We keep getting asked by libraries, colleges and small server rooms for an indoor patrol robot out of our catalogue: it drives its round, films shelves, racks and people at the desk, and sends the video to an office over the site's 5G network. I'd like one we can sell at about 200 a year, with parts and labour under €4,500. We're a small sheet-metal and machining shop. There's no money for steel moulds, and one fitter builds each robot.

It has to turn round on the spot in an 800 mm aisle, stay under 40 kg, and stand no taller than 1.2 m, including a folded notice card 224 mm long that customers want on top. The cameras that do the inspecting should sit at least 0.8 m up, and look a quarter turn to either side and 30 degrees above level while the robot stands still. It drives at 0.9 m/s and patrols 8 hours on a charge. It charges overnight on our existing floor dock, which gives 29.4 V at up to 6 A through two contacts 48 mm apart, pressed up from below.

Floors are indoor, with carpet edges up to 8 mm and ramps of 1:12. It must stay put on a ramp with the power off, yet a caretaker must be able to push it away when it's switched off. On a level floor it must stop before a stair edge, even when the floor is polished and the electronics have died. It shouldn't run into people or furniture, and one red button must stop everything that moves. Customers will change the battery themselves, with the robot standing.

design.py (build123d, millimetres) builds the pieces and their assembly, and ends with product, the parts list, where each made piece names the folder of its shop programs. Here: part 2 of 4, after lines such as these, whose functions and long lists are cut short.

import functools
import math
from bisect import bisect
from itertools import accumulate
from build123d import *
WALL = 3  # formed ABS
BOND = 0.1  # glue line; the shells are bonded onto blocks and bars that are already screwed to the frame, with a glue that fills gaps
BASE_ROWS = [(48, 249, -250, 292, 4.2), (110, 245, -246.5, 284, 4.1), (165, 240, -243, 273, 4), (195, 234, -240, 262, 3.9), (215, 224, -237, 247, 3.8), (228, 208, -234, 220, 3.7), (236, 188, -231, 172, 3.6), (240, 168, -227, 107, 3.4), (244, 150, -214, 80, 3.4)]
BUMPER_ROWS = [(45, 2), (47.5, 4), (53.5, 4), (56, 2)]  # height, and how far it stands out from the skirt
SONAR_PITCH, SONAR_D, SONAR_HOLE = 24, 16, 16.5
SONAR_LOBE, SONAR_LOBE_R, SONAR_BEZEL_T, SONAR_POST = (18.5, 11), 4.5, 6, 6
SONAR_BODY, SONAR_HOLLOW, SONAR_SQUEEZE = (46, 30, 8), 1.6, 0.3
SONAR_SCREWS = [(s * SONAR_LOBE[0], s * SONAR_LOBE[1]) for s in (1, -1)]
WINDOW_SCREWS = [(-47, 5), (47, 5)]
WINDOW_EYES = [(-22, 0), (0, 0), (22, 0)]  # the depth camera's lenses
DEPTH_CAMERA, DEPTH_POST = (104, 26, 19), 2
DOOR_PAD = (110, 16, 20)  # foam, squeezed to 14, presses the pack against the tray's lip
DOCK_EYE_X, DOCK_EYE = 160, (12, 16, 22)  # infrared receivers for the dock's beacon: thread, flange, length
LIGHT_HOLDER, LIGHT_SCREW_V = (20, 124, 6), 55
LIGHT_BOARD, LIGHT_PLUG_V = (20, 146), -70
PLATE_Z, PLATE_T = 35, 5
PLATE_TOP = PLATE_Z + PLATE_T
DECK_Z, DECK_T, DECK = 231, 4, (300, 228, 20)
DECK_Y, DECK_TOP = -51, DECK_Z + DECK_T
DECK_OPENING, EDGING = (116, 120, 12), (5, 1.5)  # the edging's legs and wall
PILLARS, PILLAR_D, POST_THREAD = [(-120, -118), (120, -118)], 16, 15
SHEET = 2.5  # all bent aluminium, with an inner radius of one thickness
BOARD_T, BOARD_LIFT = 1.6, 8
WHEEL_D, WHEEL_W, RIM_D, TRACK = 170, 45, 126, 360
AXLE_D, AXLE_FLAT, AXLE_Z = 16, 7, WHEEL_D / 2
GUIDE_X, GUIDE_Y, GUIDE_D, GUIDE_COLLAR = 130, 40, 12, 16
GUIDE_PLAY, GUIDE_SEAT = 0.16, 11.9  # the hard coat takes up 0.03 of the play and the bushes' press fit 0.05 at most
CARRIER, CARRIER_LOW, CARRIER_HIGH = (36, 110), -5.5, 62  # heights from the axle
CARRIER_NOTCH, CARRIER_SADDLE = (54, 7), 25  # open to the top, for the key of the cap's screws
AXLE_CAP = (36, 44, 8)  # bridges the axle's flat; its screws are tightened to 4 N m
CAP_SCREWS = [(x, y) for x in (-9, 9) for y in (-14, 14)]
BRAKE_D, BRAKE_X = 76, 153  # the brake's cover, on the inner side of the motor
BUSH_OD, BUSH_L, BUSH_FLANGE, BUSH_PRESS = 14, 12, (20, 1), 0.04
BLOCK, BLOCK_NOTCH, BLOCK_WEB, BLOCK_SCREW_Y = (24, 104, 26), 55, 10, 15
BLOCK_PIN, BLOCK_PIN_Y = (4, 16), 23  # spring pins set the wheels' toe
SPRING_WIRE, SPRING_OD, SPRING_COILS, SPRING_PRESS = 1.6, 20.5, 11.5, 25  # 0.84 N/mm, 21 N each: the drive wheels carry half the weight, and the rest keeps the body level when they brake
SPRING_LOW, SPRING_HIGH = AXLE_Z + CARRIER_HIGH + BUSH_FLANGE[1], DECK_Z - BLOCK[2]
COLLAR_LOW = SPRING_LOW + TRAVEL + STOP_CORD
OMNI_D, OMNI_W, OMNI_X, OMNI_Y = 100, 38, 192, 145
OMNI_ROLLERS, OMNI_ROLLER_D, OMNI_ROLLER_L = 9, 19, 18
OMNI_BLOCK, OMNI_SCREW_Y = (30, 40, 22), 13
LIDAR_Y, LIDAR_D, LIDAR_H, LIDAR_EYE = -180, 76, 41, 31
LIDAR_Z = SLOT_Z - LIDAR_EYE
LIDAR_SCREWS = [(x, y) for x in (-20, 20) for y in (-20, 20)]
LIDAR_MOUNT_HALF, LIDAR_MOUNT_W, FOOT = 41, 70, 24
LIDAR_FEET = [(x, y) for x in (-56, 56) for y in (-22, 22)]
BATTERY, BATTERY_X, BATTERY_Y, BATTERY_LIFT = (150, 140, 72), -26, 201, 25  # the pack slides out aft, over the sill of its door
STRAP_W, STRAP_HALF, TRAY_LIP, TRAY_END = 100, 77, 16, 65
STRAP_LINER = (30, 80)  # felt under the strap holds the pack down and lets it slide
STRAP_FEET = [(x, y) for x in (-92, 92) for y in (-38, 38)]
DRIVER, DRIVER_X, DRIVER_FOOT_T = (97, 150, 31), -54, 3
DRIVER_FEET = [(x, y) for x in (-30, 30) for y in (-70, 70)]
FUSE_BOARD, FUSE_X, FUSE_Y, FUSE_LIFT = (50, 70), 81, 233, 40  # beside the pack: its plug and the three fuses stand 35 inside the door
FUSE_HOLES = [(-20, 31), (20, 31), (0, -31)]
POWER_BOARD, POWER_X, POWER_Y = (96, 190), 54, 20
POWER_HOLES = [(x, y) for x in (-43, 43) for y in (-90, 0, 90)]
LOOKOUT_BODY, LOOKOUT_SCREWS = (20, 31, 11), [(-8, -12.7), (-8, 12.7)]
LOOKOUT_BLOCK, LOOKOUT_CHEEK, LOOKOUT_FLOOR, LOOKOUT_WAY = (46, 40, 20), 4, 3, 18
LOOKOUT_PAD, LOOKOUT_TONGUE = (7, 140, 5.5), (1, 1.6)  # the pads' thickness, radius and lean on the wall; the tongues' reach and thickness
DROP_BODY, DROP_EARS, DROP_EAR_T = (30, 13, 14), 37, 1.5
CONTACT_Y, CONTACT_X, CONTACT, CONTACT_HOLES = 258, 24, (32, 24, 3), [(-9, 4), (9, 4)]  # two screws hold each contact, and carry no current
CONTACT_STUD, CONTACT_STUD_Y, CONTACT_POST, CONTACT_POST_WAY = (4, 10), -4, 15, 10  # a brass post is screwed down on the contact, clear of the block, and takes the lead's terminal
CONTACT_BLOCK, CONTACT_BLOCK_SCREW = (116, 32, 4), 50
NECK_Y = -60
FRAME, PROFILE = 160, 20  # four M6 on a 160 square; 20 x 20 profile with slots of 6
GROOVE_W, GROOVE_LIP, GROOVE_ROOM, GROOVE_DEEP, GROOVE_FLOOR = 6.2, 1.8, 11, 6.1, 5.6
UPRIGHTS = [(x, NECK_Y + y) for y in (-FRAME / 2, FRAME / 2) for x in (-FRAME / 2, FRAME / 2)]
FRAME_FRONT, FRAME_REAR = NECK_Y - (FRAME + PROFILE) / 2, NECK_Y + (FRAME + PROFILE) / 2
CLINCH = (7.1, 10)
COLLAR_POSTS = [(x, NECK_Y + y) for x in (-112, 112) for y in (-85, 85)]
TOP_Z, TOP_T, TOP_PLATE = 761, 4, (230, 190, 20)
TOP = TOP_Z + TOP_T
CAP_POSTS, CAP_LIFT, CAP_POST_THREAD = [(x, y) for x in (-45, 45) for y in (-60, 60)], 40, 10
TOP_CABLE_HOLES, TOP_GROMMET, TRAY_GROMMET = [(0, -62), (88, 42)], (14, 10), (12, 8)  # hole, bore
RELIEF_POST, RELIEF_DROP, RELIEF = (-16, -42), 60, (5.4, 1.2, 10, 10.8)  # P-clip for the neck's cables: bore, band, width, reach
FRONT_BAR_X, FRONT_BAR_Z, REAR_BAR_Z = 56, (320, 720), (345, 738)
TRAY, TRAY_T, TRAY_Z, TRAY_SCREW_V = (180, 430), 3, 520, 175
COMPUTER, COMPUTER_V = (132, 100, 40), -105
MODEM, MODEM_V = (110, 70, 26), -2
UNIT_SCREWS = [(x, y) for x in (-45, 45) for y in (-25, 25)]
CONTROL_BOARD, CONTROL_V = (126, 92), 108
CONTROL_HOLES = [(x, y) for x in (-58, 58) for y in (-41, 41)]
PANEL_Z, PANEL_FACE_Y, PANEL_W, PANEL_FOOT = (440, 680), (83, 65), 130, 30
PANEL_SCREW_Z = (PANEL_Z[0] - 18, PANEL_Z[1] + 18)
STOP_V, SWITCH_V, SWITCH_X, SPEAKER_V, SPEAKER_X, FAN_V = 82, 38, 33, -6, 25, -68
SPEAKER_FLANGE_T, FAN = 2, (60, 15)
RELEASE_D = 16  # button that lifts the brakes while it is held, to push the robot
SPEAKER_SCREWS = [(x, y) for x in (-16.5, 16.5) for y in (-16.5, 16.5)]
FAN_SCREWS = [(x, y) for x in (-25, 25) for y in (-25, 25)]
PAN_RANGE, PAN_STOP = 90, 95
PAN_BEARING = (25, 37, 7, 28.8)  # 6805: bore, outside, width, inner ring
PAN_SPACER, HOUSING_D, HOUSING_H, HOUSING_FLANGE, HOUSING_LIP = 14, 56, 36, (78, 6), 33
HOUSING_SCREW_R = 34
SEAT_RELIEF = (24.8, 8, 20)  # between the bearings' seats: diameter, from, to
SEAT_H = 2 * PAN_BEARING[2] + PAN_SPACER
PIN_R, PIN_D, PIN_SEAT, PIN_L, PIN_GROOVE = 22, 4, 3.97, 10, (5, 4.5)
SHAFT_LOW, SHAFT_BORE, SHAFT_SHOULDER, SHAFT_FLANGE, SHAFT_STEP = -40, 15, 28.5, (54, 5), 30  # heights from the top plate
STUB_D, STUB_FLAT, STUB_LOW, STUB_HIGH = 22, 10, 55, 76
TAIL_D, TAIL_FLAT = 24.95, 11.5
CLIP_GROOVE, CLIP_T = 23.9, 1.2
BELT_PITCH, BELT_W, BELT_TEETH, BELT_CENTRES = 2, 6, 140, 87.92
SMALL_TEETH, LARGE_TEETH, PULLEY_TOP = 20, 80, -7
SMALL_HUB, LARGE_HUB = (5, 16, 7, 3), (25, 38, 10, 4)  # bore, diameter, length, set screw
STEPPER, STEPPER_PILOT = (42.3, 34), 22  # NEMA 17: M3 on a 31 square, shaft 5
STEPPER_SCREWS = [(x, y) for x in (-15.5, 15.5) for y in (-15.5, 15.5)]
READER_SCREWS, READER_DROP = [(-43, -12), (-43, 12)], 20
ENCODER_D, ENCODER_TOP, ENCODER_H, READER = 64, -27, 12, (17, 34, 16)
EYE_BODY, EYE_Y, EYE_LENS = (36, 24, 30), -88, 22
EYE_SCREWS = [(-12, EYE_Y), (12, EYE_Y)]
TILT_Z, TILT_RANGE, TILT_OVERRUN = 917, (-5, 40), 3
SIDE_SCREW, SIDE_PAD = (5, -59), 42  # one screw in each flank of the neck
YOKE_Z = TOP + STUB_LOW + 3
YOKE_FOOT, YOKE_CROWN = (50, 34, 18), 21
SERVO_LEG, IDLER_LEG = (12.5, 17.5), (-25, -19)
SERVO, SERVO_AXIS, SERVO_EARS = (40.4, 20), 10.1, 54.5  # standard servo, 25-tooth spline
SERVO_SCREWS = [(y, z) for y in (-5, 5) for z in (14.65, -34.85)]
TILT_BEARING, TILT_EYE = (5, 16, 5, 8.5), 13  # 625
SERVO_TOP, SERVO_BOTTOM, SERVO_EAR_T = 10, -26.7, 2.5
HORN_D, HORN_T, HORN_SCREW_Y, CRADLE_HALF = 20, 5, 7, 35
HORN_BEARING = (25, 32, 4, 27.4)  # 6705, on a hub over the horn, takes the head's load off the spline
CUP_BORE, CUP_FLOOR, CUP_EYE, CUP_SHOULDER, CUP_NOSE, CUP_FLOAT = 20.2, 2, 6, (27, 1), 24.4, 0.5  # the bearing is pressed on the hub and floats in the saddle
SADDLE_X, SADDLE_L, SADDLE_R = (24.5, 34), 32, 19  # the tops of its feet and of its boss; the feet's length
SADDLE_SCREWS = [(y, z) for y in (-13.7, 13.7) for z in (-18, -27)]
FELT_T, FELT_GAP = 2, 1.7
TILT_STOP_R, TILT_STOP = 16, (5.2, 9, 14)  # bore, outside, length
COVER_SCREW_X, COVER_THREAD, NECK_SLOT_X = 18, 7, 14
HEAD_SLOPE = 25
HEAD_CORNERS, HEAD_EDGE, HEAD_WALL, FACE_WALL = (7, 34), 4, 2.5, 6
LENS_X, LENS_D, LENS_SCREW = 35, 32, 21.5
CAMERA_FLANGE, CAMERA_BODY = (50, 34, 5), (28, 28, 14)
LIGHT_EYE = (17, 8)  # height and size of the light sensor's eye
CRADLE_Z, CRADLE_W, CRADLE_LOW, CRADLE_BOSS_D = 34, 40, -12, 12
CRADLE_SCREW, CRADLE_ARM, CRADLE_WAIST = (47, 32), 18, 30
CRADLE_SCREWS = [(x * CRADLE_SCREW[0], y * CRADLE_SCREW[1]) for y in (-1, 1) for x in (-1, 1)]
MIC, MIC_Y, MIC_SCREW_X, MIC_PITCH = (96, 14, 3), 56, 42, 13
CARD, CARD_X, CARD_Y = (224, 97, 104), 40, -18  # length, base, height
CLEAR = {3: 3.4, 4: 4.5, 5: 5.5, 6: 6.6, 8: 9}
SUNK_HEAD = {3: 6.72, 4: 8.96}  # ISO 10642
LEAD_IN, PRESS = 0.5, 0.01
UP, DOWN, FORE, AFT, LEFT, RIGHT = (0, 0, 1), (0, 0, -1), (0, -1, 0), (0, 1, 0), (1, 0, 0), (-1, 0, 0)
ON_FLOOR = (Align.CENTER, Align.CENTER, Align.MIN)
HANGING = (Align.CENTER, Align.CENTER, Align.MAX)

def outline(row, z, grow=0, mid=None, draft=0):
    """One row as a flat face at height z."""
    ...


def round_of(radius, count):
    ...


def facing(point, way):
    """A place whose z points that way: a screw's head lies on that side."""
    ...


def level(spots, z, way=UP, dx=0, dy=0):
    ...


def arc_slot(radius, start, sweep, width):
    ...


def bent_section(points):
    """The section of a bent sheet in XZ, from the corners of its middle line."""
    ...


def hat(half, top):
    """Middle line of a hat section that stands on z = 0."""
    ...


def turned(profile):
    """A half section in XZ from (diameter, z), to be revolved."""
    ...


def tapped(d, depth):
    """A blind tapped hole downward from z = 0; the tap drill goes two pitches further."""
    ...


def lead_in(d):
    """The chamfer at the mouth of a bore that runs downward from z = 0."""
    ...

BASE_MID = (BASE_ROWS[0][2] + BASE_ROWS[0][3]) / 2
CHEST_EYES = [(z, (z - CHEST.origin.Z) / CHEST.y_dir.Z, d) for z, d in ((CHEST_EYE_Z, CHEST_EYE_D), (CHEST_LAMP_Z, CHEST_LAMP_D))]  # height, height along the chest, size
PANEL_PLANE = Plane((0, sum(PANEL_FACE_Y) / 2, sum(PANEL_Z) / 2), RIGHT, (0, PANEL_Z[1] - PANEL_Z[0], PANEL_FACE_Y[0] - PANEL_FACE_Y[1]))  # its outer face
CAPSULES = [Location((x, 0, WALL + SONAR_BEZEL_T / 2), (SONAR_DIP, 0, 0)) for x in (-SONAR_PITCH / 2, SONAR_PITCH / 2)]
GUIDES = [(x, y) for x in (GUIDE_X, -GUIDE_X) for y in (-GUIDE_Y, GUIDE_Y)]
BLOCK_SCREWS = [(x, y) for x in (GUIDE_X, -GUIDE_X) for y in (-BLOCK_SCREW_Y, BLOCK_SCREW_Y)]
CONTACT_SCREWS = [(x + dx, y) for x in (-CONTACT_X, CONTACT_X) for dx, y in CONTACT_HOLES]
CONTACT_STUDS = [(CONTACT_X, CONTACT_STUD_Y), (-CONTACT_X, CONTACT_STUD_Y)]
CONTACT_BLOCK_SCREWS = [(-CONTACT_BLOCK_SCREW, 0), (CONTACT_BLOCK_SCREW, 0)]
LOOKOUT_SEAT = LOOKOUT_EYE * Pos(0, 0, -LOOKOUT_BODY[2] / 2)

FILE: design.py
def make_drop_bracket():
    """Bonded inside the base shell, with two tongues up against the slot's upper lip: the slot itself places the sensor."""
    (length, width, height), (pad, radius, lean), (reach, tongue) = LOOKOUT_BLOCK, LOOKOUT_PAD, LOOKOUT_TONGUE
    inside = width - 2 * LOOKOUT_CHEEK
    with BuildPart() as bracket:
        with BuildSketch(Plane.XY.offset(-tongue)):
            RectangleRounded(2 * length, width, 2)
        extrude(amount=height + tongue)
        with Locations(Rot(0, -lean, 0) * Pos(-radius - BOND, 0, 0)):
            Cylinder(radius, 3 * height, rotation=(0, 0, 180), mode=Mode.INTERSECT)
        with Locations((reach, 0, 0)), GridLocations(0, width - LOOKOUT_CHEEK, 1, 2):
            Box(pad, LOOKOUT_CHEEK, tongue, align=(Align.MAX, Align.CENTER, Align.MAX))
        with Locations(LOOKOUT_SEAT):
            Box(length, inside, 2 * height, align=(Align.MAX, Align.CENTER, Align.MIN), mode=Mode.SUBTRACT)
            with Locations(*level(LOOKOUT_SCREWS, -LOOKOUT_FLOOR, DOWN)):
                Cylinder(CLEAR[3] / 2, height, mode=Mode.SUBTRACT)
                Cylinder(3.2, height, align=ON_FLOOR, mode=Mode.SUBTRACT)
        with Locations((-pad, 0, 0)):  # way for the beam
            Box(-LOOKOUT_SEAT.position.X - pad, inside, 3 * height, align=(Align.MAX, Align.CENTER, Align.CENTER), mode=Mode.SUBTRACT)
            Box(3 * pad, LOOKOUT_WAY, 3 * height, mode=Mode.SUBTRACT)
        chamfer(bracket.edges().sort_by_distance((-length, 0, height / 2))[0], 1)
    return bracket.part


def make_deck():
    with BuildPart() as deck:
        with BuildSketch():
            with Locations((0, DECK_Y)):
                RectangleRounded(*DECK)
            with Locations((0, NECK_Y)):
                RectangleRounded(*DECK_OPENING, mode=Mode.SUBTRACT)  # cables and cooling air
            with Locations(*PILLARS, *GUIDES, *BLOCK_SCREWS, *UPRIGHTS):
                Circle(CLEAR[6] / 2, mode=Mode.SUBTRACT)
            with Locations(*COLLAR_POSTS):
                Circle(CLINCH[0] / 2, mode=Mode.SUBTRACT)  # for clinch standoffs
        extrude(amount=DECK_T)
    return deck.part


def pillar_profile():
    d, length = PILLAR_D, DECK_Z - PLATE_TOP
    return [(d - 1, 0), (d, 0.5), (d, length - 0.5), (d - 1, length)]


def guide_profile():
    d, length = GUIDE_D - GUIDE_PLAY, DECK_Z - PLATE_TOP
    low, high = COLLAR_LOW - PLATE_TOP, SPRING_HIGH - PLATE_TOP
    return [(d - 1, 0), (d, 0.5), (d, low), (GUIDE_COLLAR, low), (GUIDE_COLLAR, high), (d, high), (d, length - 0.5), (d - 1, length)]


def post(profile):
    """A turned rod with M6 in both ends."""
    with BuildPart() as rod:
        revolve(turned([(0, 0), *profile, (0, profile[-1][1])]), Axis.Z)
        with Locations(facing((0, 0, 0), DOWN), facing((0, 0, profile[-1][1]), UP)):
            add(tapped(6, POST_THREAD), mode=Mode.SUBTRACT)
    return rod.part


def make_pillar():
    return post(pillar_profile())


def make_guide():
    return post(guide_profile())


def make_guide_block():
    with BuildPart() as block:
        with BuildSketch():
            RectangleRounded(*BLOCK[:2], 3)
        extrude(amount=BLOCK[2])
        with Locations((0, 0, BLOCK_WEB)):
            Box(2 * BLOCK[0], BLOCK_NOTCH, BLOCK[2], align=ON_FLOOR, mode=Mode.SUBTRACT)  # room for the axle cap
            with GridLocations(0, 2 * BLOCK_SCREW_Y, 1, 2):
                Hole(3)
            with GridLocations(0, 2 * BLOCK_PIN_Y, 1, 2):
                Hole(BLOCK_PIN[0] / 2)
        with Locations((0, -GUIDE_Y, BLOCK[2]), (0, GUIDE_Y, BLOCK[2])):
            Hole(GUIDE_SEAT / 2)
            add(lead_in(GUIDE_SEAT), mode=Mode.SUBTRACT)
    return block.part


def make_carrier():
    """About the axle, which lies along x in the groove."""
    with BuildPart() as carrier:
        with BuildSketch(Plane.YZ):
            with Locations((0, (CARRIER_LOW + CARRIER_HIGH) / 2)):
                RectangleRounded(CARRIER[1], CARRIER_HIGH - CARRIER_LOW, 2)
            Circle(AXLE_D / 2, mode=Mode.SUBTRACT)
            Rectangle(AXLE_D, AXLE_D, align=(Align.CENTER, Align.MAX), mode=Mode.SUBTRACT)
            with Locations((0, CARRIER_SADDLE)):
                RectangleRounded(CARRIER_NOTCH[0], CARRIER_HIGH, CARRIER_NOTCH[1], align=(Align.CENTER, Align.MIN), mode=Mode.SUBTRACT)
        extrude(amount=CARRIER[0] / 2, both=True)
        with Locations((0, -GUIDE_Y, CARRIER_HIGH), (0, GUIDE_Y, CARRIER_HIGH)):
            Hole(BUSH_OD / 2)
            add(lead_in(BUSH_OD), mode=Mode.SUBTRACT)
        with Locations(*level([(0, -GUIDE_Y), (0, GUIDE_Y)], CARRIER_LOW, DOWN)):
            add(lead_in(BUSH_OD), mode=Mode.SUBTRACT)
        with Locations(*CAP_SCREWS):
            Hole(CLEAR[6] / 2)
    return carrier.part


def make_axle_cap():
    with BuildPart() as cap:
        with BuildSketch():
            RectangleRounded(*AXLE_CAP[:2], 4)
            with Locations(*CAP_SCREWS):
                Circle(3, mode=Mode.SUBTRACT)
        extrude(amount=AXLE_CAP[2])
    return cap.part


def make_spring():
    with BuildPart() as spring:
        with BuildSketch():
            Circle(SPRING_OD / 2)
            Circle(SPRING_OD / 2 - SPRING_WIRE, mode=Mode.SUBTRACT)
        extrude(amount=SPRING_HIGH - SPRING_LOW)
    return spring.part


def make_omni_block():
    with BuildPart() as block:
        with BuildSketch():
            RectangleRounded(*OMNI_BLOCK[:2], 3)
        extrude(amount=OMNI_BLOCK[2])
        with Locations((0, -OMNI_SCREW_Y, OMNI_BLOCK[2]), (0, OMNI_SCREW_Y, OMNI_BLOCK[2])):
            Hole(3)
        with Locations(facing((OMNI_BLOCK[0] / 2, 0, OMNI_D / 2 - PLATE_TOP), LEFT)):
            Hole(4)
    return block.part


LIDAR_MOUNT_LINE = hat(LIDAR_MOUNT_HALF, LIDAR_Z - PLATE_TOP)
STRAP_LINE = hat(STRAP_HALF, BATTERY[2] + FELT_GAP + SHEET)
TRAY_HALF = BATTERY[1] / 2 + SHEET / 2
BATTERY_TRAY_LINE = [(-TRAY_HALF, TRAY_LIP), (-TRAY_HALF, SHEET / 2), (TRAY_END, SHEET / 2)]


def make_lidar_mount():
    with BuildPart() as mount:
        extrude(bent_section(LIDAR_MOUNT_LINE), amount=LIDAR_MOUNT_W / 2, both=True)
        with Locations(*LIDAR_FEET):
            Hole(CLEAR[4] / 2)
        with Locations(*LIDAR_SCREWS):
            Hole(CLEAR[3] / 2)
    return mount.part


def make_battery_strap():
    with BuildPart() as strap:
        extrude(bent_section(STRAP_LINE), amount=STRAP_W / 2, both=True)
        with Locations(*STRAP_FEET):
            Hole(CLEAR[4] / 2)
    return strap.part


def make_strap_liner():
    with BuildPart() as liner:
        with BuildSketch():
            RectangleRounded(*STRAP_LINER, 3)
        extrude(amount=FELT_T)
    return liner.part


def make_battery_tray():
    """The pack slides on along -x, up to the lip; the ears stand on standoffs, under the strap's feet."""
    with BuildPart() as tray:
        extrude(bent_section(BATTERY_TRAY_LINE), amount=BATTERY[0] / 2, both=True)
        with BuildSketch():
            RectangleRounded(STRAP_W, 2 * (STRAP_HALF + FOOT), 3)
            with Locations(*[(y, x) for x, y in STRAP_FEET]):
                Circle(CLEAR[4] / 2, mode=Mode.SUBTRACT)
        extrude(amount=SHEET)
    return tray.part


def make_battery_pad():
    with BuildPart() as pad:
        with BuildSketch():
            RectangleRounded(*DOOR_PAD[:2], 3)
        extrude(amount=DOOR_PAD[2])
    return pad.part


def make_contact_block():
    with BuildPart() as block:
        with BuildSketch():
            RectangleRounded(*CONTACT_BLOCK[:2], 4)
            with Locations(*CONTACT_SCREWS):
                Circle(CLEAR[3] / 2, mode=Mode.SUBTRACT)
            with Locations(*CONTACT_BLOCK_SCREWS):
                Circle(CLEAR[4] / 2, mode=Mode.SUBTRACT)
            with Locations(*CONTACT_STUDS):
                Circle(CONTACT_POST_WAY / 2, mode=Mode.SUBTRACT)
        extrude(amount=CONTACT_BLOCK[2])
    return block.part


def make_charging_contact():
    with BuildPart() as contact:
        with BuildSketch():
            RectangleRounded(*CONTACT[:2], 3)
        extrude(amount=CONTACT[2])
        with Locations(*level(CONTACT_HOLES, CONTACT[2])):
            CounterSinkHole(CLEAR[3] / 2, SUNK_HEAD[3] / 2, counter_sink_angle=90)
        with Locations((0, CONTACT_STUD_Y, CONTACT[2])):
            Hole(CONTACT_STUD[0] / 2)  # for a self-clinching stud
    return contact.part


def bare_board(size, holes, shift=0):
    with BuildPart() as board:
        with BuildSketch():
            with Locations((0, shift)):
                RectangleRounded(*size, 3)
            with Locations(*holes):
                Circle(1.6, mode=Mode.SUBTRACT)
        extrude(amount=BOARD_T)
    return board.part


LIGHT_HOLES, LIGHT_BOARD_SHIFT = [(0, -LIGHT_SCREW_V), (0, LIGHT_SCREW_V)], (LIGHT_HOLDER[1] - LIGHT_BOARD[1]) / 2


def make_fuse_board():
    return bare_board(FUSE_BOARD, FUSE_HOLES)


def make_power_board():
    return bare_board(POWER_BOARD, POWER_HOLES)


def make_controller_board():
    return bare_board(CONTROL_BOARD, CONTROL_HOLES)


def make_light_board():
    return bare_board(LIGHT_BOARD, LIGHT_HOLES, LIGHT_BOARD_SHIFT)


# ================================================================ torso frame


def profile_sketch():
    edge = PROFILE / 2
    side = [(edge + 1, GROOVE_W / 2), (edge - GROOVE_LIP, GROOVE_W / 2), (edge - GROOVE_LIP, GROOVE_ROOM / 2), (edge - GROOVE_DEEP + (GROOVE_ROOM - GROOVE_FLOOR) / 2, GROOVE_ROOM / 2), (edge - GROOVE_DEEP, GROOVE_FLOOR / 2)]
    with BuildSketch() as sketch:
        RectangleRounded(PROFILE, PROFILE, 1.5)
        with PolarLocations(0, 4):
            Polygon(*side, *[(x, -y) for x, y in side[::-1]], align=None, mode=Mode.SUBTRACT)
        Circle(2.5, mode=Mode.SUBTRACT)
    return sketch.sketch


def make_upright():
    length = TOP_Z - DECK_TOP
    with BuildPart() as upright:
        extrude(profile_sketch(), amount=length)
        with Locations(facing((0, 0, 0), DOWN), facing((0, 0, length), UP)):
            Hole(3, 15)
    return upright.part


TRAY_SCREWS = [(x, v) for x in (-FRAME / 2, FRAME / 2) for v in (-TRAY_SCREW_V, TRAY_SCREW_V)]
BAR_SCREWS = [(x, z - TRAY_Z) for z in FRONT_BAR_Z for x in (-FRONT_BAR_X, FRONT_BAR_X)]
TRAY_UNIT_SCREWS = [(x, y + v) for v in (COMPUTER_V, MODEM_V) for x, y in UNIT_SCREWS]
TRAY_TAPS = {3: [(x, y + CONTROL_V) for x, y in CONTROL_HOLES]}
TRAY_CABLE_HOLE = (0, 48)


def make_electronics_tray():
    with BuildPart() as tray:
        with BuildSketch():
            RectangleRounded(*TRAY, 8)
            for d, spots in ((CLEAR[5], TRAY_SCREWS + BAR_SCREWS), (CLEAR[3], TRAY_UNIT_SCREWS), (3, TRAY_TAPS[3])):
                with Locations(*spots):
                    Circle(d / 2, mode=Mode.SUBTRACT)
            with Locations(TRAY_CABLE_HOLE):
                Circle(TRAY_GROMMET[0] / 2, mode=Mode.SUBTRACT)
        extrude(amount=TRAY_T)
    return tray.part


HOUSING_SCREWS = round_of(HOUSING_SCREW_R, 8)[1::2]
TOP_TAPS = {3: READER_SCREWS, 4: [*HOUSING_SCREWS, RELIEF_POST]}


def make_top_plate():
    """About the pan axis."""
    with BuildPart() as plate:
        with BuildSketch():
            RectangleRounded(*TOP_PLATE)
            Circle(PAN_BEARING[1] / 2 - 1.5, mode=Mode.SUBTRACT)  # the lower bearing stands on its edge
            with GridLocations(FRAME, FRAME, 2, 2):
                Circle(CLEAR[6] / 2, mode=Mode.SUBTRACT)
            with Locations((BELT_CENTRES, 0)):  # the stepper slides to tighten the belt
                SlotCenterToCenter(3, STEPPER_PILOT + 0.4, mode=Mode.SUBTRACT)
                with Locations(*STEPPER_SCREWS):
                    SlotCenterToCenter(3, CLEAR[3], mode=Mode.SUBTRACT)
            for d, spots in (*TOP_TAPS.items(), (CLEAR[3], EYE_SCREWS), (CLEAR[4], CAP_POSTS), (TOP_GROMMET[0], TOP_CABLE_HOLES)):
                with Locations(*spots):
                    Circle(d / 2, mode=Mode.SUBTRACT)
        extrude(amount=TOP_T)
    return plate.part


# The service panel is built with x upward, y across and z out from the uprights.
PANEL_PLACE = Plane((0, FRAME_REAR, 0), UP, AFT)
PANEL_LINE = [
    (PANEL_Z[0] - PANEL_FOOT, SHEET / 2),
    (PANEL_Z[0], SHEET / 2),
    (PANEL_Z[0], PANEL_FACE_Y[0] - FRAME_REAR - SHEET / 2),
    (PANEL_Z[1], PANEL_FACE_Y[1] - FRAME_REAR - SHEET / 2),
    (PANEL_Z[1], SHEET / 2),
    (PANEL_Z[1] + PANEL_FOOT, SHEET / 2),
]
PANEL_FACE = Plane(PANEL_PLACE.location.inverse() * PANEL_PLANE.location)
PANEL_BOLTS = {3: [(x + side * SPEAKER_X, y + SPEAKER_V) for side in (-1, 1) for x, y in SPEAKER_SCREWS], 4: [(x, y + FAN_V) for x, y in FAN_SCREWS]}


def grille(radius, pitch):
    """Slots that fill a circle."""
    rows = [k * pitch for k in range(-int(radius / pitch - 0.5), int(radius / pitch - 0.5) + 1)]
    return [Pos(0, v) * SlotOverall(2 * round(math.sqrt(radius**2 - v**2) - 1), pitch / 2 + 0.5, mode=Mode.PRIVATE) for v in rows]


def make_service_panel():
    fan_grille, speaker_grille = grille(28, 7), grille(17, 5.5)
    with BuildPart() as panel:
        extrude(bent_section(PANEL_LINE), amount=PANEL_W / 2, both=True)
        with BuildSketch():  # the feet reach over both uprights
            with Locations((PANEL_Z[0] - PANEL_FOOT + 11, 0), (PANEL_Z[1] + PANEL_FOOT - 11, 0)):
                RectangleRounded(22, FRAME + PROFILE, 3)
            with Locations(*[(z, y) for z in PANEL_SCREW_Z for y in (-FRAME / 2, FRAME / 2)]):
                Circle(CLEAR[5] / 2, mode=Mode.SUBTRACT)
        extrude(amount=SHEET)
        with BuildSketch(PANEL_FACE):
            for d, spots in ((22.3, [(0, STOP_V)]), (20.2, [(-SWITCH_X, SWITCH_V)]), (RELEASE_D + 0.2, [(0, SWITCH_V)]), (12.2, [(SWITCH_X, SWITCH_V)]), *((CLEAR[d], spots) for d, spots in PANEL_BOLTS.items())):  # stop button, main switch, brake release, charge socket
                with Locations(*spots):
                    Circle(d / 2)
            with Locations((0, FAN_V)):
                add(fan_grille)
            with Locations((-SPEAKER_X, SPEAKER_V), (SPEAKER_X, SPEAKER_V)):
                add(speaker_grille)
        extrude(amount=2 * SHEET, both=True, mode=Mode.SUBTRACT)
    return panel.part


# ================================================================ pan and tilt

PIN_SWEEP = PAN_STOP - math.degrees((PIN_GROOVE[0] - PIN_D) / 2 / PIN_R)
FLANGE_LOW = HOUSING_H + 1
CLIP_TOP = -0.1


def housing_profiles():
    """Outside and inside, both from the foot."""
    (flange, thick), bore = HOUSING_FLANGE, PAN_BEARING[1]
    outside = [(flange, 0), (flange, thick), (HOUSING_D, thick), (HOUSING_D, HOUSING_H - 0.5), (HOUSING_D - 1, HOUSING_H)]
    return outside, [(bore + 2 * LEAD_IN, 0), (bore, LEAD_IN), (bore, SEAT_H + 0.1), (HOUSING_LIP, SEAT_H + 0.1), (HOUSING_LIP, HOUSING_H)]


def stop_groove():
    return arc_slot(PIN_R, 270 - PIN_SWEEP, 2 * PIN_SWEEP, PIN_GROOVE[0])


def make_pan_housing():
    outside, inside = housing_profiles()
    with BuildPart() as housing:
        revolve(turned(outside + inside[::-1]), Axis.Z)
        with Locations(*HOUSING_SCREWS):
            Hole(CLEAR[4] / 2)
        with BuildSketch(Plane.XY.offset(HOUSING_H)):  # the stop pin runs here
            add(stop_groove())
        extrude(amount=-PIN_GROOVE[1], mode=Mode.SUBTRACT)
    return housing.part


SPACER_BORE = PAN_BEARING[0] + 0.1


def spacer_profile():
    d = SHAFT_SHOULDER
    return [(d - 0.4, 0), (d, 0.2), (d, PAN_SPACER - 0.2), (d - 0.4, PAN_SPACER)]


def make_bearing_spacer():
    """Between the inner rings, so that each is pressed home without a load on its balls."""
    with BuildPart() as spacer:
        revolve(turned([(SPACER_BORE, 0), *spacer_profile(), (SPACER_BORE, PAN_SPACER)]), Axis.Z)
    return spacer.part


def shaft_profiles():
    """Below the flange from the lower end, and above it from the upper end."""
    d, (flange, thick), stub = PAN_BEARING[0] + PRESS, SHAFT_FLANGE, STUB_D - 0.04
    below = [(TAIL_D - 1, SHAFT_LOW), (TAIL_D, SHAFT_LOW + 0.5), (TAIL_D, -1), (d, -0.5), (d, SEAT_H), (SHAFT_SHOULDER, SEAT_H), (SHAFT_SHOULDER, FLANGE_LOW), (flange, FLANGE_LOW), (flange, FLANGE_LOW + thick)]
    above = [(stub - 1, STUB_HIGH), (stub, STUB_HIGH - 0.5), (stub, STUB_LOW), (SHAFT_STEP, STUB_LOW), (SHAFT_STEP, FLANGE_LOW + thick)]
    return below, above


def make_pan_shaft():
    below, above = shaft_profiles()
    with BuildPart() as shaft:
        revolve(turned([(SHAFT_BORE, SHAFT_LOW), *below, *above[::-1], (SHAFT_BORE, STUB_HIGH)]), Axis.Z)
        for d, low, high in (SEAT_RELIEF, (CLIP_GROOVE, CLIP_TOP - CLIP_T - 0.1, CLIP_TOP)):
            revolve(turned([(d, high), (30, high), (30, low), (d, low)]), Axis.Z, mode=Mode.SUBTRACT)
        with Locations((0, STUB_FLAT, STUB_LOW)):  # flats for the set screws
            Box(STUB_D, 5, STUB_HIGH, align=(Align.CENTER, Align.MIN, Align.MIN), mode=Mode.SUBTRACT)
        with Locations((0, TAIL_FLAT, PULLEY_TOP + 1)):
            Box(STUB_D, 5, -SHAFT_LOW, align=(Align.CENTER, Align.MIN, Align.MAX), mode=Mode.SUBTRACT)
        with Locations((0, -PIN_R)):
            Hole(PIN_SEAT / 2)
    return shaft.part


TILT_SEAT = TILT_BEARING[1] - PRESS / 2


def yoke_front():
    (width, _, tall), low = YOKE_FOOT, YOKE_Z - TILT_Z
    with BuildSketch() as front:
        with Locations((0, low)):
            Rectangle(width, tall, align=(Align.CENTER, Align.MIN))
        for x0, x1 in (SERVO_LEG, IDLER_LEG):
            with Locations((x0, low)):
                Rectangle(x1 - x0, YOKE_CROWN - low, align=Align.MIN)
        with Locations((SERVO_LEG[0], low)):  # pad for the cover's side screw
            Rectangle(width / 2 - SERVO_LEG[0], SIDE_PAD, align=Align.MIN)
        fillet([v for v in front.vertices() if v.Y < low + SIDE_PAD + 1 and abs(v.X) < width / 2], 6.5)
    return front.sketch


def servo_window():
    with BuildSketch() as window:
        with Locations((0, SERVO_AXIS - SERVO[0] / 2)):
            RectangleRounded(SERVO[1] + 0.8, SERVO[0] + 0.8, 1.8)
    return window.sketch


def make_yoke():
    """About the tilt axis."""
    (width, depth, tall), low = YOKE_FOOT, YOKE_Z - TILT_Z
    with BuildPart() as yoke:
        with BuildSketch(Plane.XZ):
            add(yoke_front())
        extrude(amount=depth / 2, both=True)
        with BuildSketch(Plane.YZ):  # rounded to fit the neck's crown
            Rectangle(2 * depth, depth, align=(Align.CENTER, Align.MIN))
            Circle(YOKE_CROWN, mode=Mode.SUBTRACT)
        extrude(amount=width, both=True, mode=Mode.SUBTRACT)
        with BuildSketch(Plane.YZ.offset(SERVO_LEG[1])):
            add(servo_window())
            with Locations(*SERVO_SCREWS):
                Circle(2)
            with Locations(*SADDLE_SCREWS):
                Circle(1.5)
        extrude(amount=SERVO_LEG[0] - SERVO_LEG[1], mode=Mode.SUBTRACT)
        with Locations(facing((IDLER_LEG[0], 0, 0), RIGHT)):
            CounterBoreHole(TILT_EYE / 2, TILT_SEAT / 2, TILT_BEARING[2], IDLER_LEG[1] - IDLER_LEG[0])
            add(lead_in(TILT_BEARING[1]), mode=Mode.SUBTRACT)
        with Locations(facing((IDLER_LEG[0], 0, TILT_STOP_R), RIGHT)):
            Hole(2.5, IDLER_LEG[1] - IDLER_LEG[0])
        with Locations(facing((0, 0, low), DOWN)):
            Hole(STUB_D / 2, tall + 4)
            add(lead_in(STUB_D), mode=Mode.SUBTRACT)
        with Locations(facing((0, depth / 2, low + tall / 2), AFT)):
            Hole(2.5, depth / 2)  # set screw
        with Locations(*[facing((x, y * depth / 2, low + tall / 2), (0, y, 0)) for x in (-COVER_SCREW_X, COVER_SCREW_X) for y in (-1, 1)]):
            add(tapped(3, COVER_THREAD), mode=Mode.SUBTRACT)
        with Locations(*[facing((side * width / 2, -side * SIDE_SCREW[0], SIDE_SCREW[1]), (side, 0, 0)) for side in (1, -1)]):
            Hole(1.5, width / 2)
    return yoke.part

HORN_SEAT, HORN_LIP = HORN_BEARING[1] + 0.01, HORN_BEARING[1] - 2  # H7
SADDLE_CHANNEL = SERVO[1] + 1


def saddle_plan():
    """Seen along the tilt axis, with the height as y."""
    with BuildSketch() as plan:
        Rectangle(2 * SADDLE_R, SADDLE_L, align=(Align.CENTER, Align.MAX))
        fillet(plan.vertices().group_by(Axis.Y)[0], 3)
        Circle(SADDLE_R)
    return plan.sketch


def make_servo_saddle():
    """Straddles the servo and carries the horn's bearing. It stands on z = 0, about the tilt axis; it is centred by the hub, then screwed down."""
    top, boss = [x - SERVO_LEG[1] for x in SADDLE_X]
    with BuildPart() as saddle:
        extrude(saddle_plan(), amount=top)
        Cylinder(SADDLE_R, boss, align=ON_FLOOR)
        Box(SADDLE_CHANNEL, 100, SERVO_TOP + 0.3, align=ON_FLOOR, mode=Mode.SUBTRACT)
        with Locations((0, 0, boss)):
            CounterBoreHole(HORN_LIP / 2, HORN_SEAT / 2, HORN_BEARING[2] + CUP_FLOAT)
            add(lead_in(HORN_BEARING[1]), mode=Mode.SUBTRACT)
        with Locations(*SADDLE_SCREWS):
            Hole(CLEAR[3] / 2)
    return saddle.part


CUP_X = (SADDLE_X[1] - HORN_BEARING[2] - CUP_SHOULDER[1], CRADLE_HALF + CUP_FLOOR)
CUP_L = CUP_X[1] - CUP_X[0]


def tilt_hub_profile():
    d, (shoulder, low) = HORN_BEARING[0] + PRESS, CUP_SHOULDER
    high = low + HORN_BEARING[2]
    return [(CUP_NOSE, CUP_L), (CUP_NOSE, high + 2 * LEAD_IN), (d, high), (d, low), (shoulder, low), (shoulder, 0)]


def make_tilt_hub():
    """A cup over the servo's horn, with its mouth on z = 0. The pivot screws clamp its floor between cradle and horn."""
    with BuildPart() as hub:
        revolve(turned([(0, CUP_L), *tilt_hub_profile(), (0, 0)]), Axis.Z)
        Cylinder(CUP_BORE / 2, CUP_L - CUP_FLOOR, align=ON_FLOOR, mode=Mode.SUBTRACT)
        Hole(CUP_EYE / 2)  # for the key of the horn's screw
        with GridLocations(0, 2 * HORN_SCREW_Y, 1, 2):
            Hole(CLEAR[3] / 2)
    return hub.part


PIN_BODY = CRADLE_HALF + IDLER_LEG[0] - FELT_GAP


def tilt_pin_profile():
    d, shoulder = TILT_BEARING[0] + PRESS / 2, TILT_BEARING[3] - 0.5
    tip = PIN_BODY + FELT_GAP + TILT_BEARING[2] + 0.5
    return [(d - 0.8, tip), (d, tip - 0.4), (d, PIN_BODY + FELT_GAP), (shoulder, PIN_BODY + FELT_GAP), (shoulder, PIN_BODY), (HORN_D, PIN_BODY), (HORN_D, 0)]


def make_tilt_pin():
    profile = tilt_pin_profile()
    with BuildPart() as pin:
        revolve(turned([(0, profile[0][1]), *profile, (0, 0)]), Axis.Z)
        with GridLocations(0, 2 * HORN_SCREW_Y, 1, 2):
            Hole(1.5)
    return pin.part


def make_tilt_stop():
    """A sleeve that an M5 screw clamps to the yoke."""
    bore, outside, length = TILT_STOP
    with BuildPart() as sleeve:
        Cylinder(outside / 2, length, align=ON_FLOOR)
        Hole(bore / 2)
    return sleeve.part


def make_friction_washer():
    """Damps the servo's backlash. Without power the head may sink onto its stop."""
    with BuildPart() as washer:
        with BuildSketch():
            Circle(HORN_D / 2)
            Circle(7, mode=Mode.SUBTRACT)
        extrude(amount=FELT_T)
    return washer.part


CRADLE_LEGS = (-CRADLE_HALF - SHEET / 2, CUP_X[1] + SHEET / 2)
CRADLE_LINE = [(CRADLE_LEGS[0], CRADLE_LOW), *((x, CRADLE_Z + SHEET / 2) for x in CRADLE_LEGS), (CRADLE_LEGS[1], CRADLE_LOW)]


def make_cradle():
    """In the head's frame."""
    with BuildPart() as cradle:
        extrude(bent_section(CRADLE_LINE), amount=CRADLE_W / 2, both=True)
        fillet(cradle.edges().filter_by(Axis.X).group_by(Axis.Z)[0], 8)
        with BuildSketch(Plane.XY.offset(CRADLE_Z)):  # arms that stand on the tub's bosses, beside the legs
            Rectangle(2 * CRADLE_WAIST, 2 * CRADLE_SCREW[1])
            with GridLocations(0, 2 * CRADLE_SCREW[1], 1, 2):
                RectangleRounded(2 * CRADLE_SCREW[0] + CRADLE_BOSS_D, CRADLE_ARM, 4)
        extrude(amount=SHEET)
        with Locations(*CRADLE_SCREWS):
            Hole(CLEAR[3] / 2)
        with BuildSketch(Plane.XY.offset(CRADLE_Z)):  # cable way
            with Locations((-NECK_SLOT_X, 4)):
                SlotOverall(44, 12, rotation=90)
        extrude(amount=SHEET, mode=Mode.SUBTRACT)
        with BuildSketch(Plane.YZ):
            Circle(2.75)
            with GridLocations(2 * HORN_SCREW_Y, 0, 2, 1):
                Circle(CLEAR[3] / 2)
        extrude(amount=2 * CRADLE_HALF, both=True, mode=Mode.SUBTRACT)
        with BuildSketch(Plane.YZ):  # the stop meets the ends of this slot
            add(arc_slot(TILT_STOP_R, 90 - HEAD_SLOPE + TILT_RANGE[0] - TILT_OVERRUN + 1, TILT_RANGE[1] - TILT_RANGE[0] + 2 * TILT_OVERRUN - 2, TILT_STOP[1] + 0.6))
        extrude(amount=-2 * CRADLE_HALF, mode=Mode.SUBTRACT)
    return cradle.part


# ================================================================ bought units


def make_hub_stator():
    """Axle, stator and brake of a hub motor."""
    end, shoulder = GUIDE_X - CARRIER[0] / 2 - TRACK / 2, GUIDE_X + CARRIER[0] / 2 - TRACK / 2
    with BuildPart() as stator:
        revolve(turned([(8, end), (AXLE_D - 1, end), (AXLE_D, end + 0.5), (AXLE_D, shoulder), (20, shoulder), (20, -13), (104, -13), (104, 13), (20, 13), (20, 17), (0, 17), (0, 0), (8, 0)]), Axis.Z)
        with Locations((0, 0, BRAKE_X - TRACK / 2)):
            Cylinder(BRAKE_D / 2, (TRACK - WHEEL_W) / 2 - BRAKE_X, align=ON_FLOOR)
        with Locations((0, -AXLE_FLAT, end)):
            Box(2 * AXLE_D, AXLE_D, shoulder - end + 3, align=(Align.CENTER, Align.MAX, Align.MIN), mode=Mode.SUBTRACT)
    return stator.part


def make_hub_rotor():
    half = WHEEL_W / 2 - 1
    with BuildPart() as rotor:
        revolve(turned([(20.1, -half), (RIM_D, -half), (RIM_D, half), (60, half), (50, half + 1), (0, half + 1), (0, 17.5), (20.1, 17.5), (20.1, 15), (105.5, 15), (105.5, -15), (20.1, -15)]), Axis.Z)
    return rotor.part


def make_hub_tyre():
    with BuildPart() as tyre:
        with BuildSketch(Plane.XZ) as section:
            with Locations(((RIM_D + WHEEL_D) / 4, 0)):
                Rectangle((WHEEL_D - RIM_D) / 2, WHEEL_W)
            fillet(section.vertices().group_by(Axis.X)[-1], 12)
        revolve(axis=Axis.Z)
    return tyre.part


OMNI_ROWS = [(OMNI_ROLLER_D / 2, -90), (-OMNI_ROLLER_D / 2, -90 + 180 / OMNI_ROLLERS)]  # height, first roller's angle
OMNI_PITCH_R = (OMNI_D - OMNI_ROLLER_D) / 2


def make_omni_hub():
    with BuildPart() as hub:
        Cylinder(16, OMNI_W)
        for z, first in OMNI_ROWS:
            with BuildSketch(Plane.XY.offset(z)):
                Circle(OMNI_D / 2 - 2)
                with PolarLocations(OMNI_PITCH_R + 4, OMNI_ROLLERS, first):
                    Rectangle(OMNI_ROLLER_D + 9, OMNI_ROLLER_L, mode=Mode.SUBTRACT)
            extrude(amount=OMNI_ROLLER_D / 2 - 0.5, both=True)
        Hole(7.05)
    return hub.part


def make_omni_rollers():
    """Barrels whose crowns lie on the wheel's circle."""
    end = math.sqrt((OMNI_D / 2) ** 2 - (OMNI_ROLLER_L / 2) ** 2) - OMNI_PITCH_R
    with BuildPart() as roller:
        with BuildSketch():
            with BuildLine():
                crown = ThreePointArc((end, -OMNI_ROLLER_L / 2), (OMNI_ROLLER_D / 2, 0), (end, OMNI_ROLLER_L / 2))
                Polyline(crown @ 1, (0, OMNI_ROLLER_L / 2), (0, -OMNI_ROLLER_L / 2), crown @ 0)
            make_face()
        revolve(axis=Axis.Y)
    with BuildPart() as rollers:
        for z, first in OMNI_ROWS:
            with Locations((0, 0, z)), PolarLocations(OMNI_PITCH_R, OMNI_ROLLERS, first):
                add(roller.part)
    return rollers.part


def ring(bore, outside, length):
    with BuildPart() as tube:
        Cylinder(outside / 2, length, align=ON_FLOOR)
        Hole(bore / 2)
    return tube.part


def make_bumper():
    """The front half of the contact edge round the skirt."""
    with BuildPart() as edge:
        loft([outline(BASE_ROWS[0], z, out) for z, out in BUMPER_ROWS], ruled=True)
        extrude(outline(BASE_ROWS[0], PLATE_TOP, -0.6), amount=30, dir=UP, mode=Mode.SUBTRACT)
        split(bisect_by=Plane.XZ.offset(0.5 - BASE_MID))
    return edge.part


def make_sonar():
    with BuildPart() as sonar:
        with Locations((0, 0, -SONAR_POST)):
            Box(*SONAR_BODY, align=HANGING)
            with Locations(*SONAR_SCREWS):
                Cylinder(3, SONAR_POST, align=ON_FLOOR)
        with Locations(*CAPSULES), Locations((0, 0, 1.5)):
            Cylinder(SONAR_D / 2, SONAR_POST + WALL + SONAR_BEZEL_T + 1, align=HANGING)
        with Locations(*SONAR_SCREWS):
            Hole(1.5, 9)
    return sonar.part


def make_sonar_bezel():
    """A bow tie: a ring round each capsule, and a lobe at each corner."""
    with BuildPart() as bezel:
        with BuildSketch():
            with GridLocations(SONAR_PITCH, 0, 2, 1):
                Circle(SONAR_D / 2 + 4)
            with GridLocations(2 * SONAR_LOBE[0], 2 * SONAR_LOBE[1], 2, 2):
                Circle(SONAR_LOBE_R)
            Rectangle(SONAR_PITCH, SONAR_D + 2)
            with Locations(*SONAR_SCREWS):
                Circle(1.6, mode=Mode.SUBTRACT)
        extrude(amount=SONAR_BEZEL_T)
        with Locations((0, 0, -WALL)), Locations(*CAPSULES):
            Cylinder(SONAR_D / 2, 2 * SONAR_BEZEL_T, mode=Mode.SUBTRACT)
        with BuildSketch():  # hollow behind, to bed on the curved wall
            Ellipse(SONAR_LOBE[0] + 4, SONAR_LOBE[1] + 2.5)
        extrude(amount=SONAR_HOLLOW, mode=Mode.SUBTRACT)
    return bezel.part


def make_depth_camera():
    """Its posts meet the wall at z = 0."""
    with BuildPart() as camera:
        with BuildSketch(Plane.XY.offset(-DEPTH_POST)):
            RectangleRounded(*DEPTH_CAMERA[:2], 4)
        extrude(amount=-DEPTH_CAMERA[2])
        with Locations((0, 0, -DEPTH_POST)):
            with Locations(*WINDOW_EYES):
                Cylinder(7, DEPTH_POST + WALL - 0.5, align=ON_FLOOR)
            with Locations(*WINDOW_SCREWS):
                Cylinder(3.5, DEPTH_POST, align=ON_FLOOR)
        with Locations(*WINDOW_SCREWS):
            Hole(1.5, 8)
    return camera.part


def make_lidar():
    d, low, high = LIDAR_D, LIDAR_EYE - 7, LIDAR_EYE + 7
    with BuildPart() as lidar:
        revolve(turned([(0, 0), (d, 0), (d, low - 3), (d - 6, low), (d - 8, high), (d - 12, LIDAR_H), (0, LIDAR_H)]), Axis.Z)
        with Locations(*level(LIDAR_SCREWS, 0, DOWN)):
            Hole(1.5, 7)
    return lidar.part


def case(size, corner=4):
    with BuildPart() as block:
        with BuildSketch():
            RectangleRounded(*size[:2], corner)
        extrude(amount=size[2])
    return block.part


def make_battery():
    with BuildPart() as battery:
        add(case(BATTERY, 8))
        fillet(battery.edges().group_by(Axis.Z)[-1] + battery.edges().group_by(Axis.Z)[0], 3)
        with BuildSketch(Plane.YZ):  # recessed grip in the end that faces the door
            with Locations((BATTERY[1] / 2, BATTERY[2] - 22)):
                Polygon((0, 0), (-16, 0), (-16, 19), (-4, 19), (-4, 15), (0, 15), align=None)
        extrude(amount=40, both=True, mode=Mode.SUBTRACT)
    return battery.part


def make_motor_driver():
    width, length, height = DRIVER
    with BuildPart() as driver:
        add(case((width, length, DRIVER_FOOT_T)))
        add(case((width, length - 24, height)))
        with Locations((0, 0, height)), GridLocations(9, 0, 9, 1):
            Box(5, length, 5, align=HANGING, mode=Mode.SUBTRACT)  # cooling ribs
        with Locations(*DRIVER_FEET):
            Hole(CLEAR[4] / 2)
    return driver.part


def make_drop_sensor():
    with BuildPart() as sensor:
        Box(*DROP_BODY, align=ON_FLOOR)
        with BuildSketch():
            SlotCenterToCenter(DROP_EARS, 7.5)
            with GridLocations(DROP_EARS, 0, 2, 1):
                Circle(1.6, mode=Mode.SUBTRACT)
        extrude(amount=DROP_EAR_T)
        with GridLocations(16, 0, 2, 1):
            Cylinder(3.5, PLATE_T - 1, align=HANGING)  # sender and receiver
    return sensor.part


def make_front_drop_sensor():
    """It looks along x from the origin."""
    with BuildPart() as sensor:
        Box(*LOOKOUT_BODY, align=(Align.MAX, Align.CENTER, Align.CENTER))
        with Locations(facing((0, -4, 0), LEFT), facing((0, 4, 0), LEFT)):
            Hole(3, 1)  # sender and receiver
        with Locations(*LOOKOUT_SCREWS):
            Hole(1.5)
    return sensor.part


def make_dock_receiver():
    d, flange, length = DOCK_EYE
    with BuildPart() as receiver:
        revolve(turned([(0, 3), (d - 4, 3), (flange, 1), (flange, 0), (d, 0), (d, -length), (0, -length)]), Axis.Z)
    return receiver.part


def make_computer():
    with BuildPart() as computer:
        add(case(COMPUTER))
        with Locations((0, 0, COMPUTER[2])), GridLocations(9, 0, 13, 1):
            Box(5, COMPUTER[1], 9, align=HANGING, mode=Mode.SUBTRACT)  # cooling ribs
        with Locations(*level(UNIT_SCREWS, 0, DOWN)):
            Hole(1.5, 7)
    return computer.part


def make_modem():
    with BuildPart() as modem:
        add(case(MODEM))
        with Locations((0, 0, MODEM[2])), GridLocations(28, 0, 4, 1):
            Cone(4.5, 3.5, 50, align=ON_FLOOR)  # aerials
        with Locations(*level(UNIT_SCREWS, 0, DOWN)):
            Hole(1.5, 7)
    return modem.part


def make_stop_body():
    with BuildPart() as body:
        revolve(turned([(0, 5), (18.3, 5), (18.3, 11), (28, 11), (29.5, 10), (29.5, 0), (22, 0), (22, -13), (0, -13)]), Axis.Z)
    return body.part


def make_stop_head():
    with BuildPart() as head:
        revolve(turned([(0, 10), (18, 10), (18, 20), (40, 20), (40, 39), (0, 39)]), Axis.Z)
        fillet(head.edges().group_by(Axis.Z)[-1], 9)
    return head.part


def make_stop_contacts():
    with BuildPart() as contacts:
        with Locations((0, 0, -13)):
            Box(29.5, 29.5, 6, align=HANGING)
            with GridLocations(10, 0, 2, 1):
                Box(9.7, 38, 34, align=HANGING)
    return contacts.part


def make_main_switch():
    with BuildPart() as switch:
        revolve(turned([(0, 2), (21, 2), (23, 1), (23, 0), (20, 0), (20, -SHEET), (21, -SHEET - 0.2), (19, -14), (0, -14)]), Axis.Z)
        with Locations(Rot(10, 0, 0)):
            Cylinder(8, 4, align=ON_FLOOR)  # rocker
        with Locations((0, 0, -14)), GridLocations(0, 7, 1, 2):
            Box(4.8, 0.8, 8, align=HANGING)
    return switch.part


def make_release_button():
    with BuildPart() as button:
        revolve(turned([(0, 2.3), (12, 2.3), (12, 2), (16.4, 2), (18, 1.2), (18, 0), (RELEASE_D, 0), (RELEASE_D, -15), (14, -15), (14, -26), (0, -26)]), Axis.Z)
        with Locations((0, 0, -26)), GridLocations(4, 0, 3, 1):
            Box(0.5, 2.8, 7, align=HANGING)
    return button.part


def make_charge_socket():
    with BuildPart() as socket:
        revolve(turned([(0, 1), (2.45, 1), (2.45, -8), (6.3, -8), (6.3, 2), (13.8, 2), (13.8, 0), (12, 0), (12, -14), (0, -14)]), Axis.Z)
        with Locations((0, 0, -14)), GridLocations(0, 4, 1, 2):
            Box(2.2, 0.4, 4.5, align=HANGING)
    return socket.part


def make_speaker():
    """Its gasket lies on z = 0, the sound goes to +z."""
    with BuildPart() as speaker:
        with BuildSketch():
            RectangleRounded(40, 40, 3.5)
            Circle(17, mode=Mode.SUBTRACT)
            with Locations(*SPEAKER_SCREWS):
                Circle(1.6, mode=Mode.SUBTRACT)
        extrude(amount=-SPEAKER_FLANGE_T)
        revolve(turned([(0, -5), (11, -7), (34, -1), (36, -1), (33, -10), (30, -10), (30, -20), (0, -20)]), Axis.Z)
    return speaker.part


def make_fan_frame():
    """The outlet lies on z = 0."""
    with BuildPart() as frame:
        add(case((FAN[0], FAN[0], FAN[1])))
        Hole(FAN[0] / 2 - 1.5)
        Cylinder(14.5, 2.4, align=ON_FLOOR)
        with PolarLocations(21.5, 3, 90):
            Box(16, 3.8, 2.4, align=ON_FLOOR)
        with Locations(*FAN_SCREWS):
            Hole(2.15)
    return frame.part


def make_fan_rotor():
    with BuildPart() as rotor:
        with Locations((0, 0, 8.6)):
            Cylinder(14.5, 11.6)
            with PolarLocations(20, 7):
                Box(14, 15, 1, rotation=(38, 0, 0))
    return rotor.part


def make_chest_camera():
    """Stands on the top plate, about the pan axis."""
    with BuildPart() as camera:
        with Locations((0, EYE_Y)):
            add(case(EYE_BODY, 2))
        for z, _, d in CHEST_EYES:
            with Locations(facing((0, EYE_Y - EYE_BODY[1] / 2, z - TOP), FORE)):
                Cylinder(d / 2, EYE_LENS, align=ON_FLOOR)
        with Locations(*level(EYE_SCREWS, 0, DOWN)):
            Hole(1.5, 6)
    return camera.part


def make_stepper():
    side, length = STEPPER
    with BuildPart() as motor:
        Box(side, side, length, align=HANGING)
        chamfer(motor.edges().filter_by(Axis.Z), 4.5)
        Cylinder(STEPPER_PILOT / 2, 2, align=ON_FLOOR)
        Hole(SMALL_HUB[0] / 2 + 0.1, 7)
        Cylinder(SMALL_HUB[0] / 2 + 0.1, 2, align=ON_FLOOR, mode=Mode.SUBTRACT)
        with Locations(*STEPPER_SCREWS):
            Hole(1.5, 4.5)
    return motor.part


def make_stepper_shaft():
    with BuildPart() as shaft:
        revolve(turned([(0, -6.8), (5, -6.8), (5, 23.7), (4.4, 24), (0, 24)]), Axis.Z)
        with Locations((0, 2, 9)):
            Box(5, 1, 15, align=(Align.CENTER, Align.MIN, Align.MIN), mode=Mode.SUBTRACT)
    return shaft.part


PULLEY_W = BELT_W + 3  # over both flanges


def pulley_d(teeth):
    return teeth * BELT_PITCH / math.pi - 0.51


def make_pulley(teeth, bore, hub_d, hub_l, screw):
    """GT2; it hangs from z = 0 with the hub below and the set screw at +y."""
    with BuildPart() as pulley:
        with BuildSketch(Plane.XY.offset(-1)):
            Circle(pulley_d(teeth) / 2)
            with PolarLocations(pulley_d(teeth) / 2, teeth):
                Rectangle(1.5, 1.2, mode=Mode.SUBTRACT)
        extrude(amount=2 - PULLEY_W)
        with Locations((0, 0, 0), (0, 0, 1 - PULLEY_W)):
            Cylinder(round(pulley_d(teeth) + 4) / 2, 1, align=HANGING)
        with Locations((0, 0, -PULLEY_W)):
            Cylinder(hub_d / 2, hub_l, align=HANGING)
        Hole(bore / 2)
        with Locations(facing((0, 0, -PULLEY_W - hub_l / 2), AFT)):
            Cylinder(screw / 2, hub_d, align=ON_FLOOR, mode=Mode.SUBTRACT)
    return pulley.part


def make_belt():
    def loop(out):
        large, small = pulley_d(LARGE_TEETH) / 2 + out, pulley_d(SMALL_TEETH) / 2 + out
        c = (large - small) / BELT_CENTRES
        s = math.sqrt(1 - c * c)
        with BuildSketch() as sketch:
            with BuildLine():
                a = ThreePointArc((large * c, large * s), (-large, 0), (large * c, -large * s))
                b = ThreePointArc((BELT_CENTRES + small * c, -small * s), (BELT_CENTRES + small, 0), (BELT_CENTRES + small * c, small * s))
                Line(a @ 1, b @ 0)
                Line(b @ 1, a @ 0)
            make_face()
        return sketch.sketch

    with BuildPart() as belt:
        extrude(loop(0.63) - loop(0), amount=BELT_W / 2, both=True)
    return belt.part


def make_encoder_ring():
    with BuildPart() as wheel:
        revolve(turned([(25, 0), (40, 0), (40, -ENCODER_H + 5), (ENCODER_D, -ENCODER_H + 5), (ENCODER_D, -ENCODER_H), (25, -ENCODER_H)]), Axis.Z)
        with Locations(facing((0, 0, -3.5), AFT)):
            Cylinder(2, 21, align=ON_FLOOR, mode=Mode.SUBTRACT)
    return wheel.part


def make_encoder_reader():
    """It hangs from z = 0, about the pan axis."""
    with BuildPart() as reader:
        with Locations((-ENCODER_D / 2 - 0.5 - READER[0] / 2, 0)):
            Box(*READER, align=HANGING)
        with Locations(*READER_SCREWS):
            Hole(1.6)
    return reader.part


def make_circlip():
    """DIN 471, 25 x 1.2, as it sits in its groove."""
    with BuildPart() as clip:
        with BuildSketch():
            with Locations((0, 0.6)):
                Circle(CLIP_GROOVE / 2 + 2.4)
            with Locations((0, -12)):
                RectangleRounded(12.2, 6.2, 1.5)
            Circle(CLIP_GROOVE / 2, mode=Mode.SUBTRACT)
            Rectangle(4.2, 20, align=(Align.CENTER, Align.MAX), mode=Mode.SUBTRACT)
            with Locations((-4.1, -13.3), (4.1, -13.3)):
                Circle(1, mode=Mode.SUBTRACT)
        extrude(amount=CLIP_T)
    return clip.part


def make_servo():
    """The ears' underside lies on z = 0; the longer end points to -x."""
    with BuildPart() as servo:
        with Locations((SERVO_AXIS - SERVO[0] / 2, 0, SERVO_BOTTOM)):
            add(case((*SERVO, SERVO_TOP - SERVO_BOTTOM), 1.5))
        with Locations((SERVO_AXIS - SERVO[0] / 2, 0)):
            add(case((SERVO_EARS, SERVO[1], SERVO_EAR_T), 1.5))
        with Locations(*[(z, y) for y, z in SERVO_SCREWS]):
            Hole(2.2)
        with Locations((0, 0, SERVO_TOP)):
            Cylinder(6.5, 1.6, align=ON_FLOOR)
            Hole(3.05, 2)
            Cylinder(3.05, 1.6, align=ON_FLOOR, mode=Mode.SUBTRACT)
    return servo.part


def make_servo_horn():
    """The output spline with its metal disc."""
    top = CRADLE_HALF - SERVO_LEG[1]
    with BuildPart() as horn:
        revolve(turned([(0, SERVO_TOP - 1.9), (5.9, SERVO_TOP - 1.9), (5.9, SERVO_TOP + 2.1), (9, SERVO_TOP + 2.1), (9, top - HORN_T), (HORN_D, top - HORN_T), (HORN_D, top), (6, top), (6, top - 1), (0, top - 1)]), Axis.Z)
        with GridLocations(0, 2 * HORN_SCREW_Y, 1, 2):
            Hole(1.5)
    return horn.part


def make_head_camera():
    """Its flange lies behind the face wall, on z = 0."""
    with BuildPart() as camera:
        Box(*CAMERA_FLANGE, align=HANGING)
        Box(*CAMERA_BODY, align=HANGING)
        revolve(turned([(0, 0), (LENS_D, 0), (LENS_D, FACE_WALL), (LENS_D - 4, FACE_WALL), (LENS_D - 10, FACE_WALL - 2), (0, FACE_WALL - 1)]), Axis.Z)
        with GridLocations(2 * LENS_SCREW, 0, 2, 1):
            Hole(1.5)
    return camera.part


def make_light_sensor():
    with BuildPart() as sensor:
        revolve(turned([(0, FACE_WALL), (LIGHT_EYE[1] - 0.1, FACE_WALL), (LIGHT_EYE[1] - 0.1, 0), (11, 0), (11, -4), (0, -4)]), Axis.Z)
    return sensor.part


def make_microphones():
    with BuildPart() as board:
        add(case(MIC, 2))
        with Locations((0, 0, MIC[2])), GridLocations(MIC_PITCH, 0, 6, 1):
            Cylinder(3, 4, align=ON_FLOOR)
        with GridLocations(2 * MIC_SCREW_X, 0, 2, 1):
            Hole(1.6)
    return board.part


def make_table_card():
    length, base, height = CARD
    with BuildPart() as card:
        with BuildSketch(Plane.YZ):
            Polygon((-base / 2, 0), (base / 2, 0), (0, height), align=None)
            offset(amount=-0.8, kind=Kind.INTERSECTION, mode=Mode.SUBTRACT)
        extrude(amount=length / 2, both=True)
    return card.part


# ================================================================ standard parts

CAP, BUTTON, SUNK, SET = "ISO4762", "ISO7380", "ISO10642", "ISO4026"
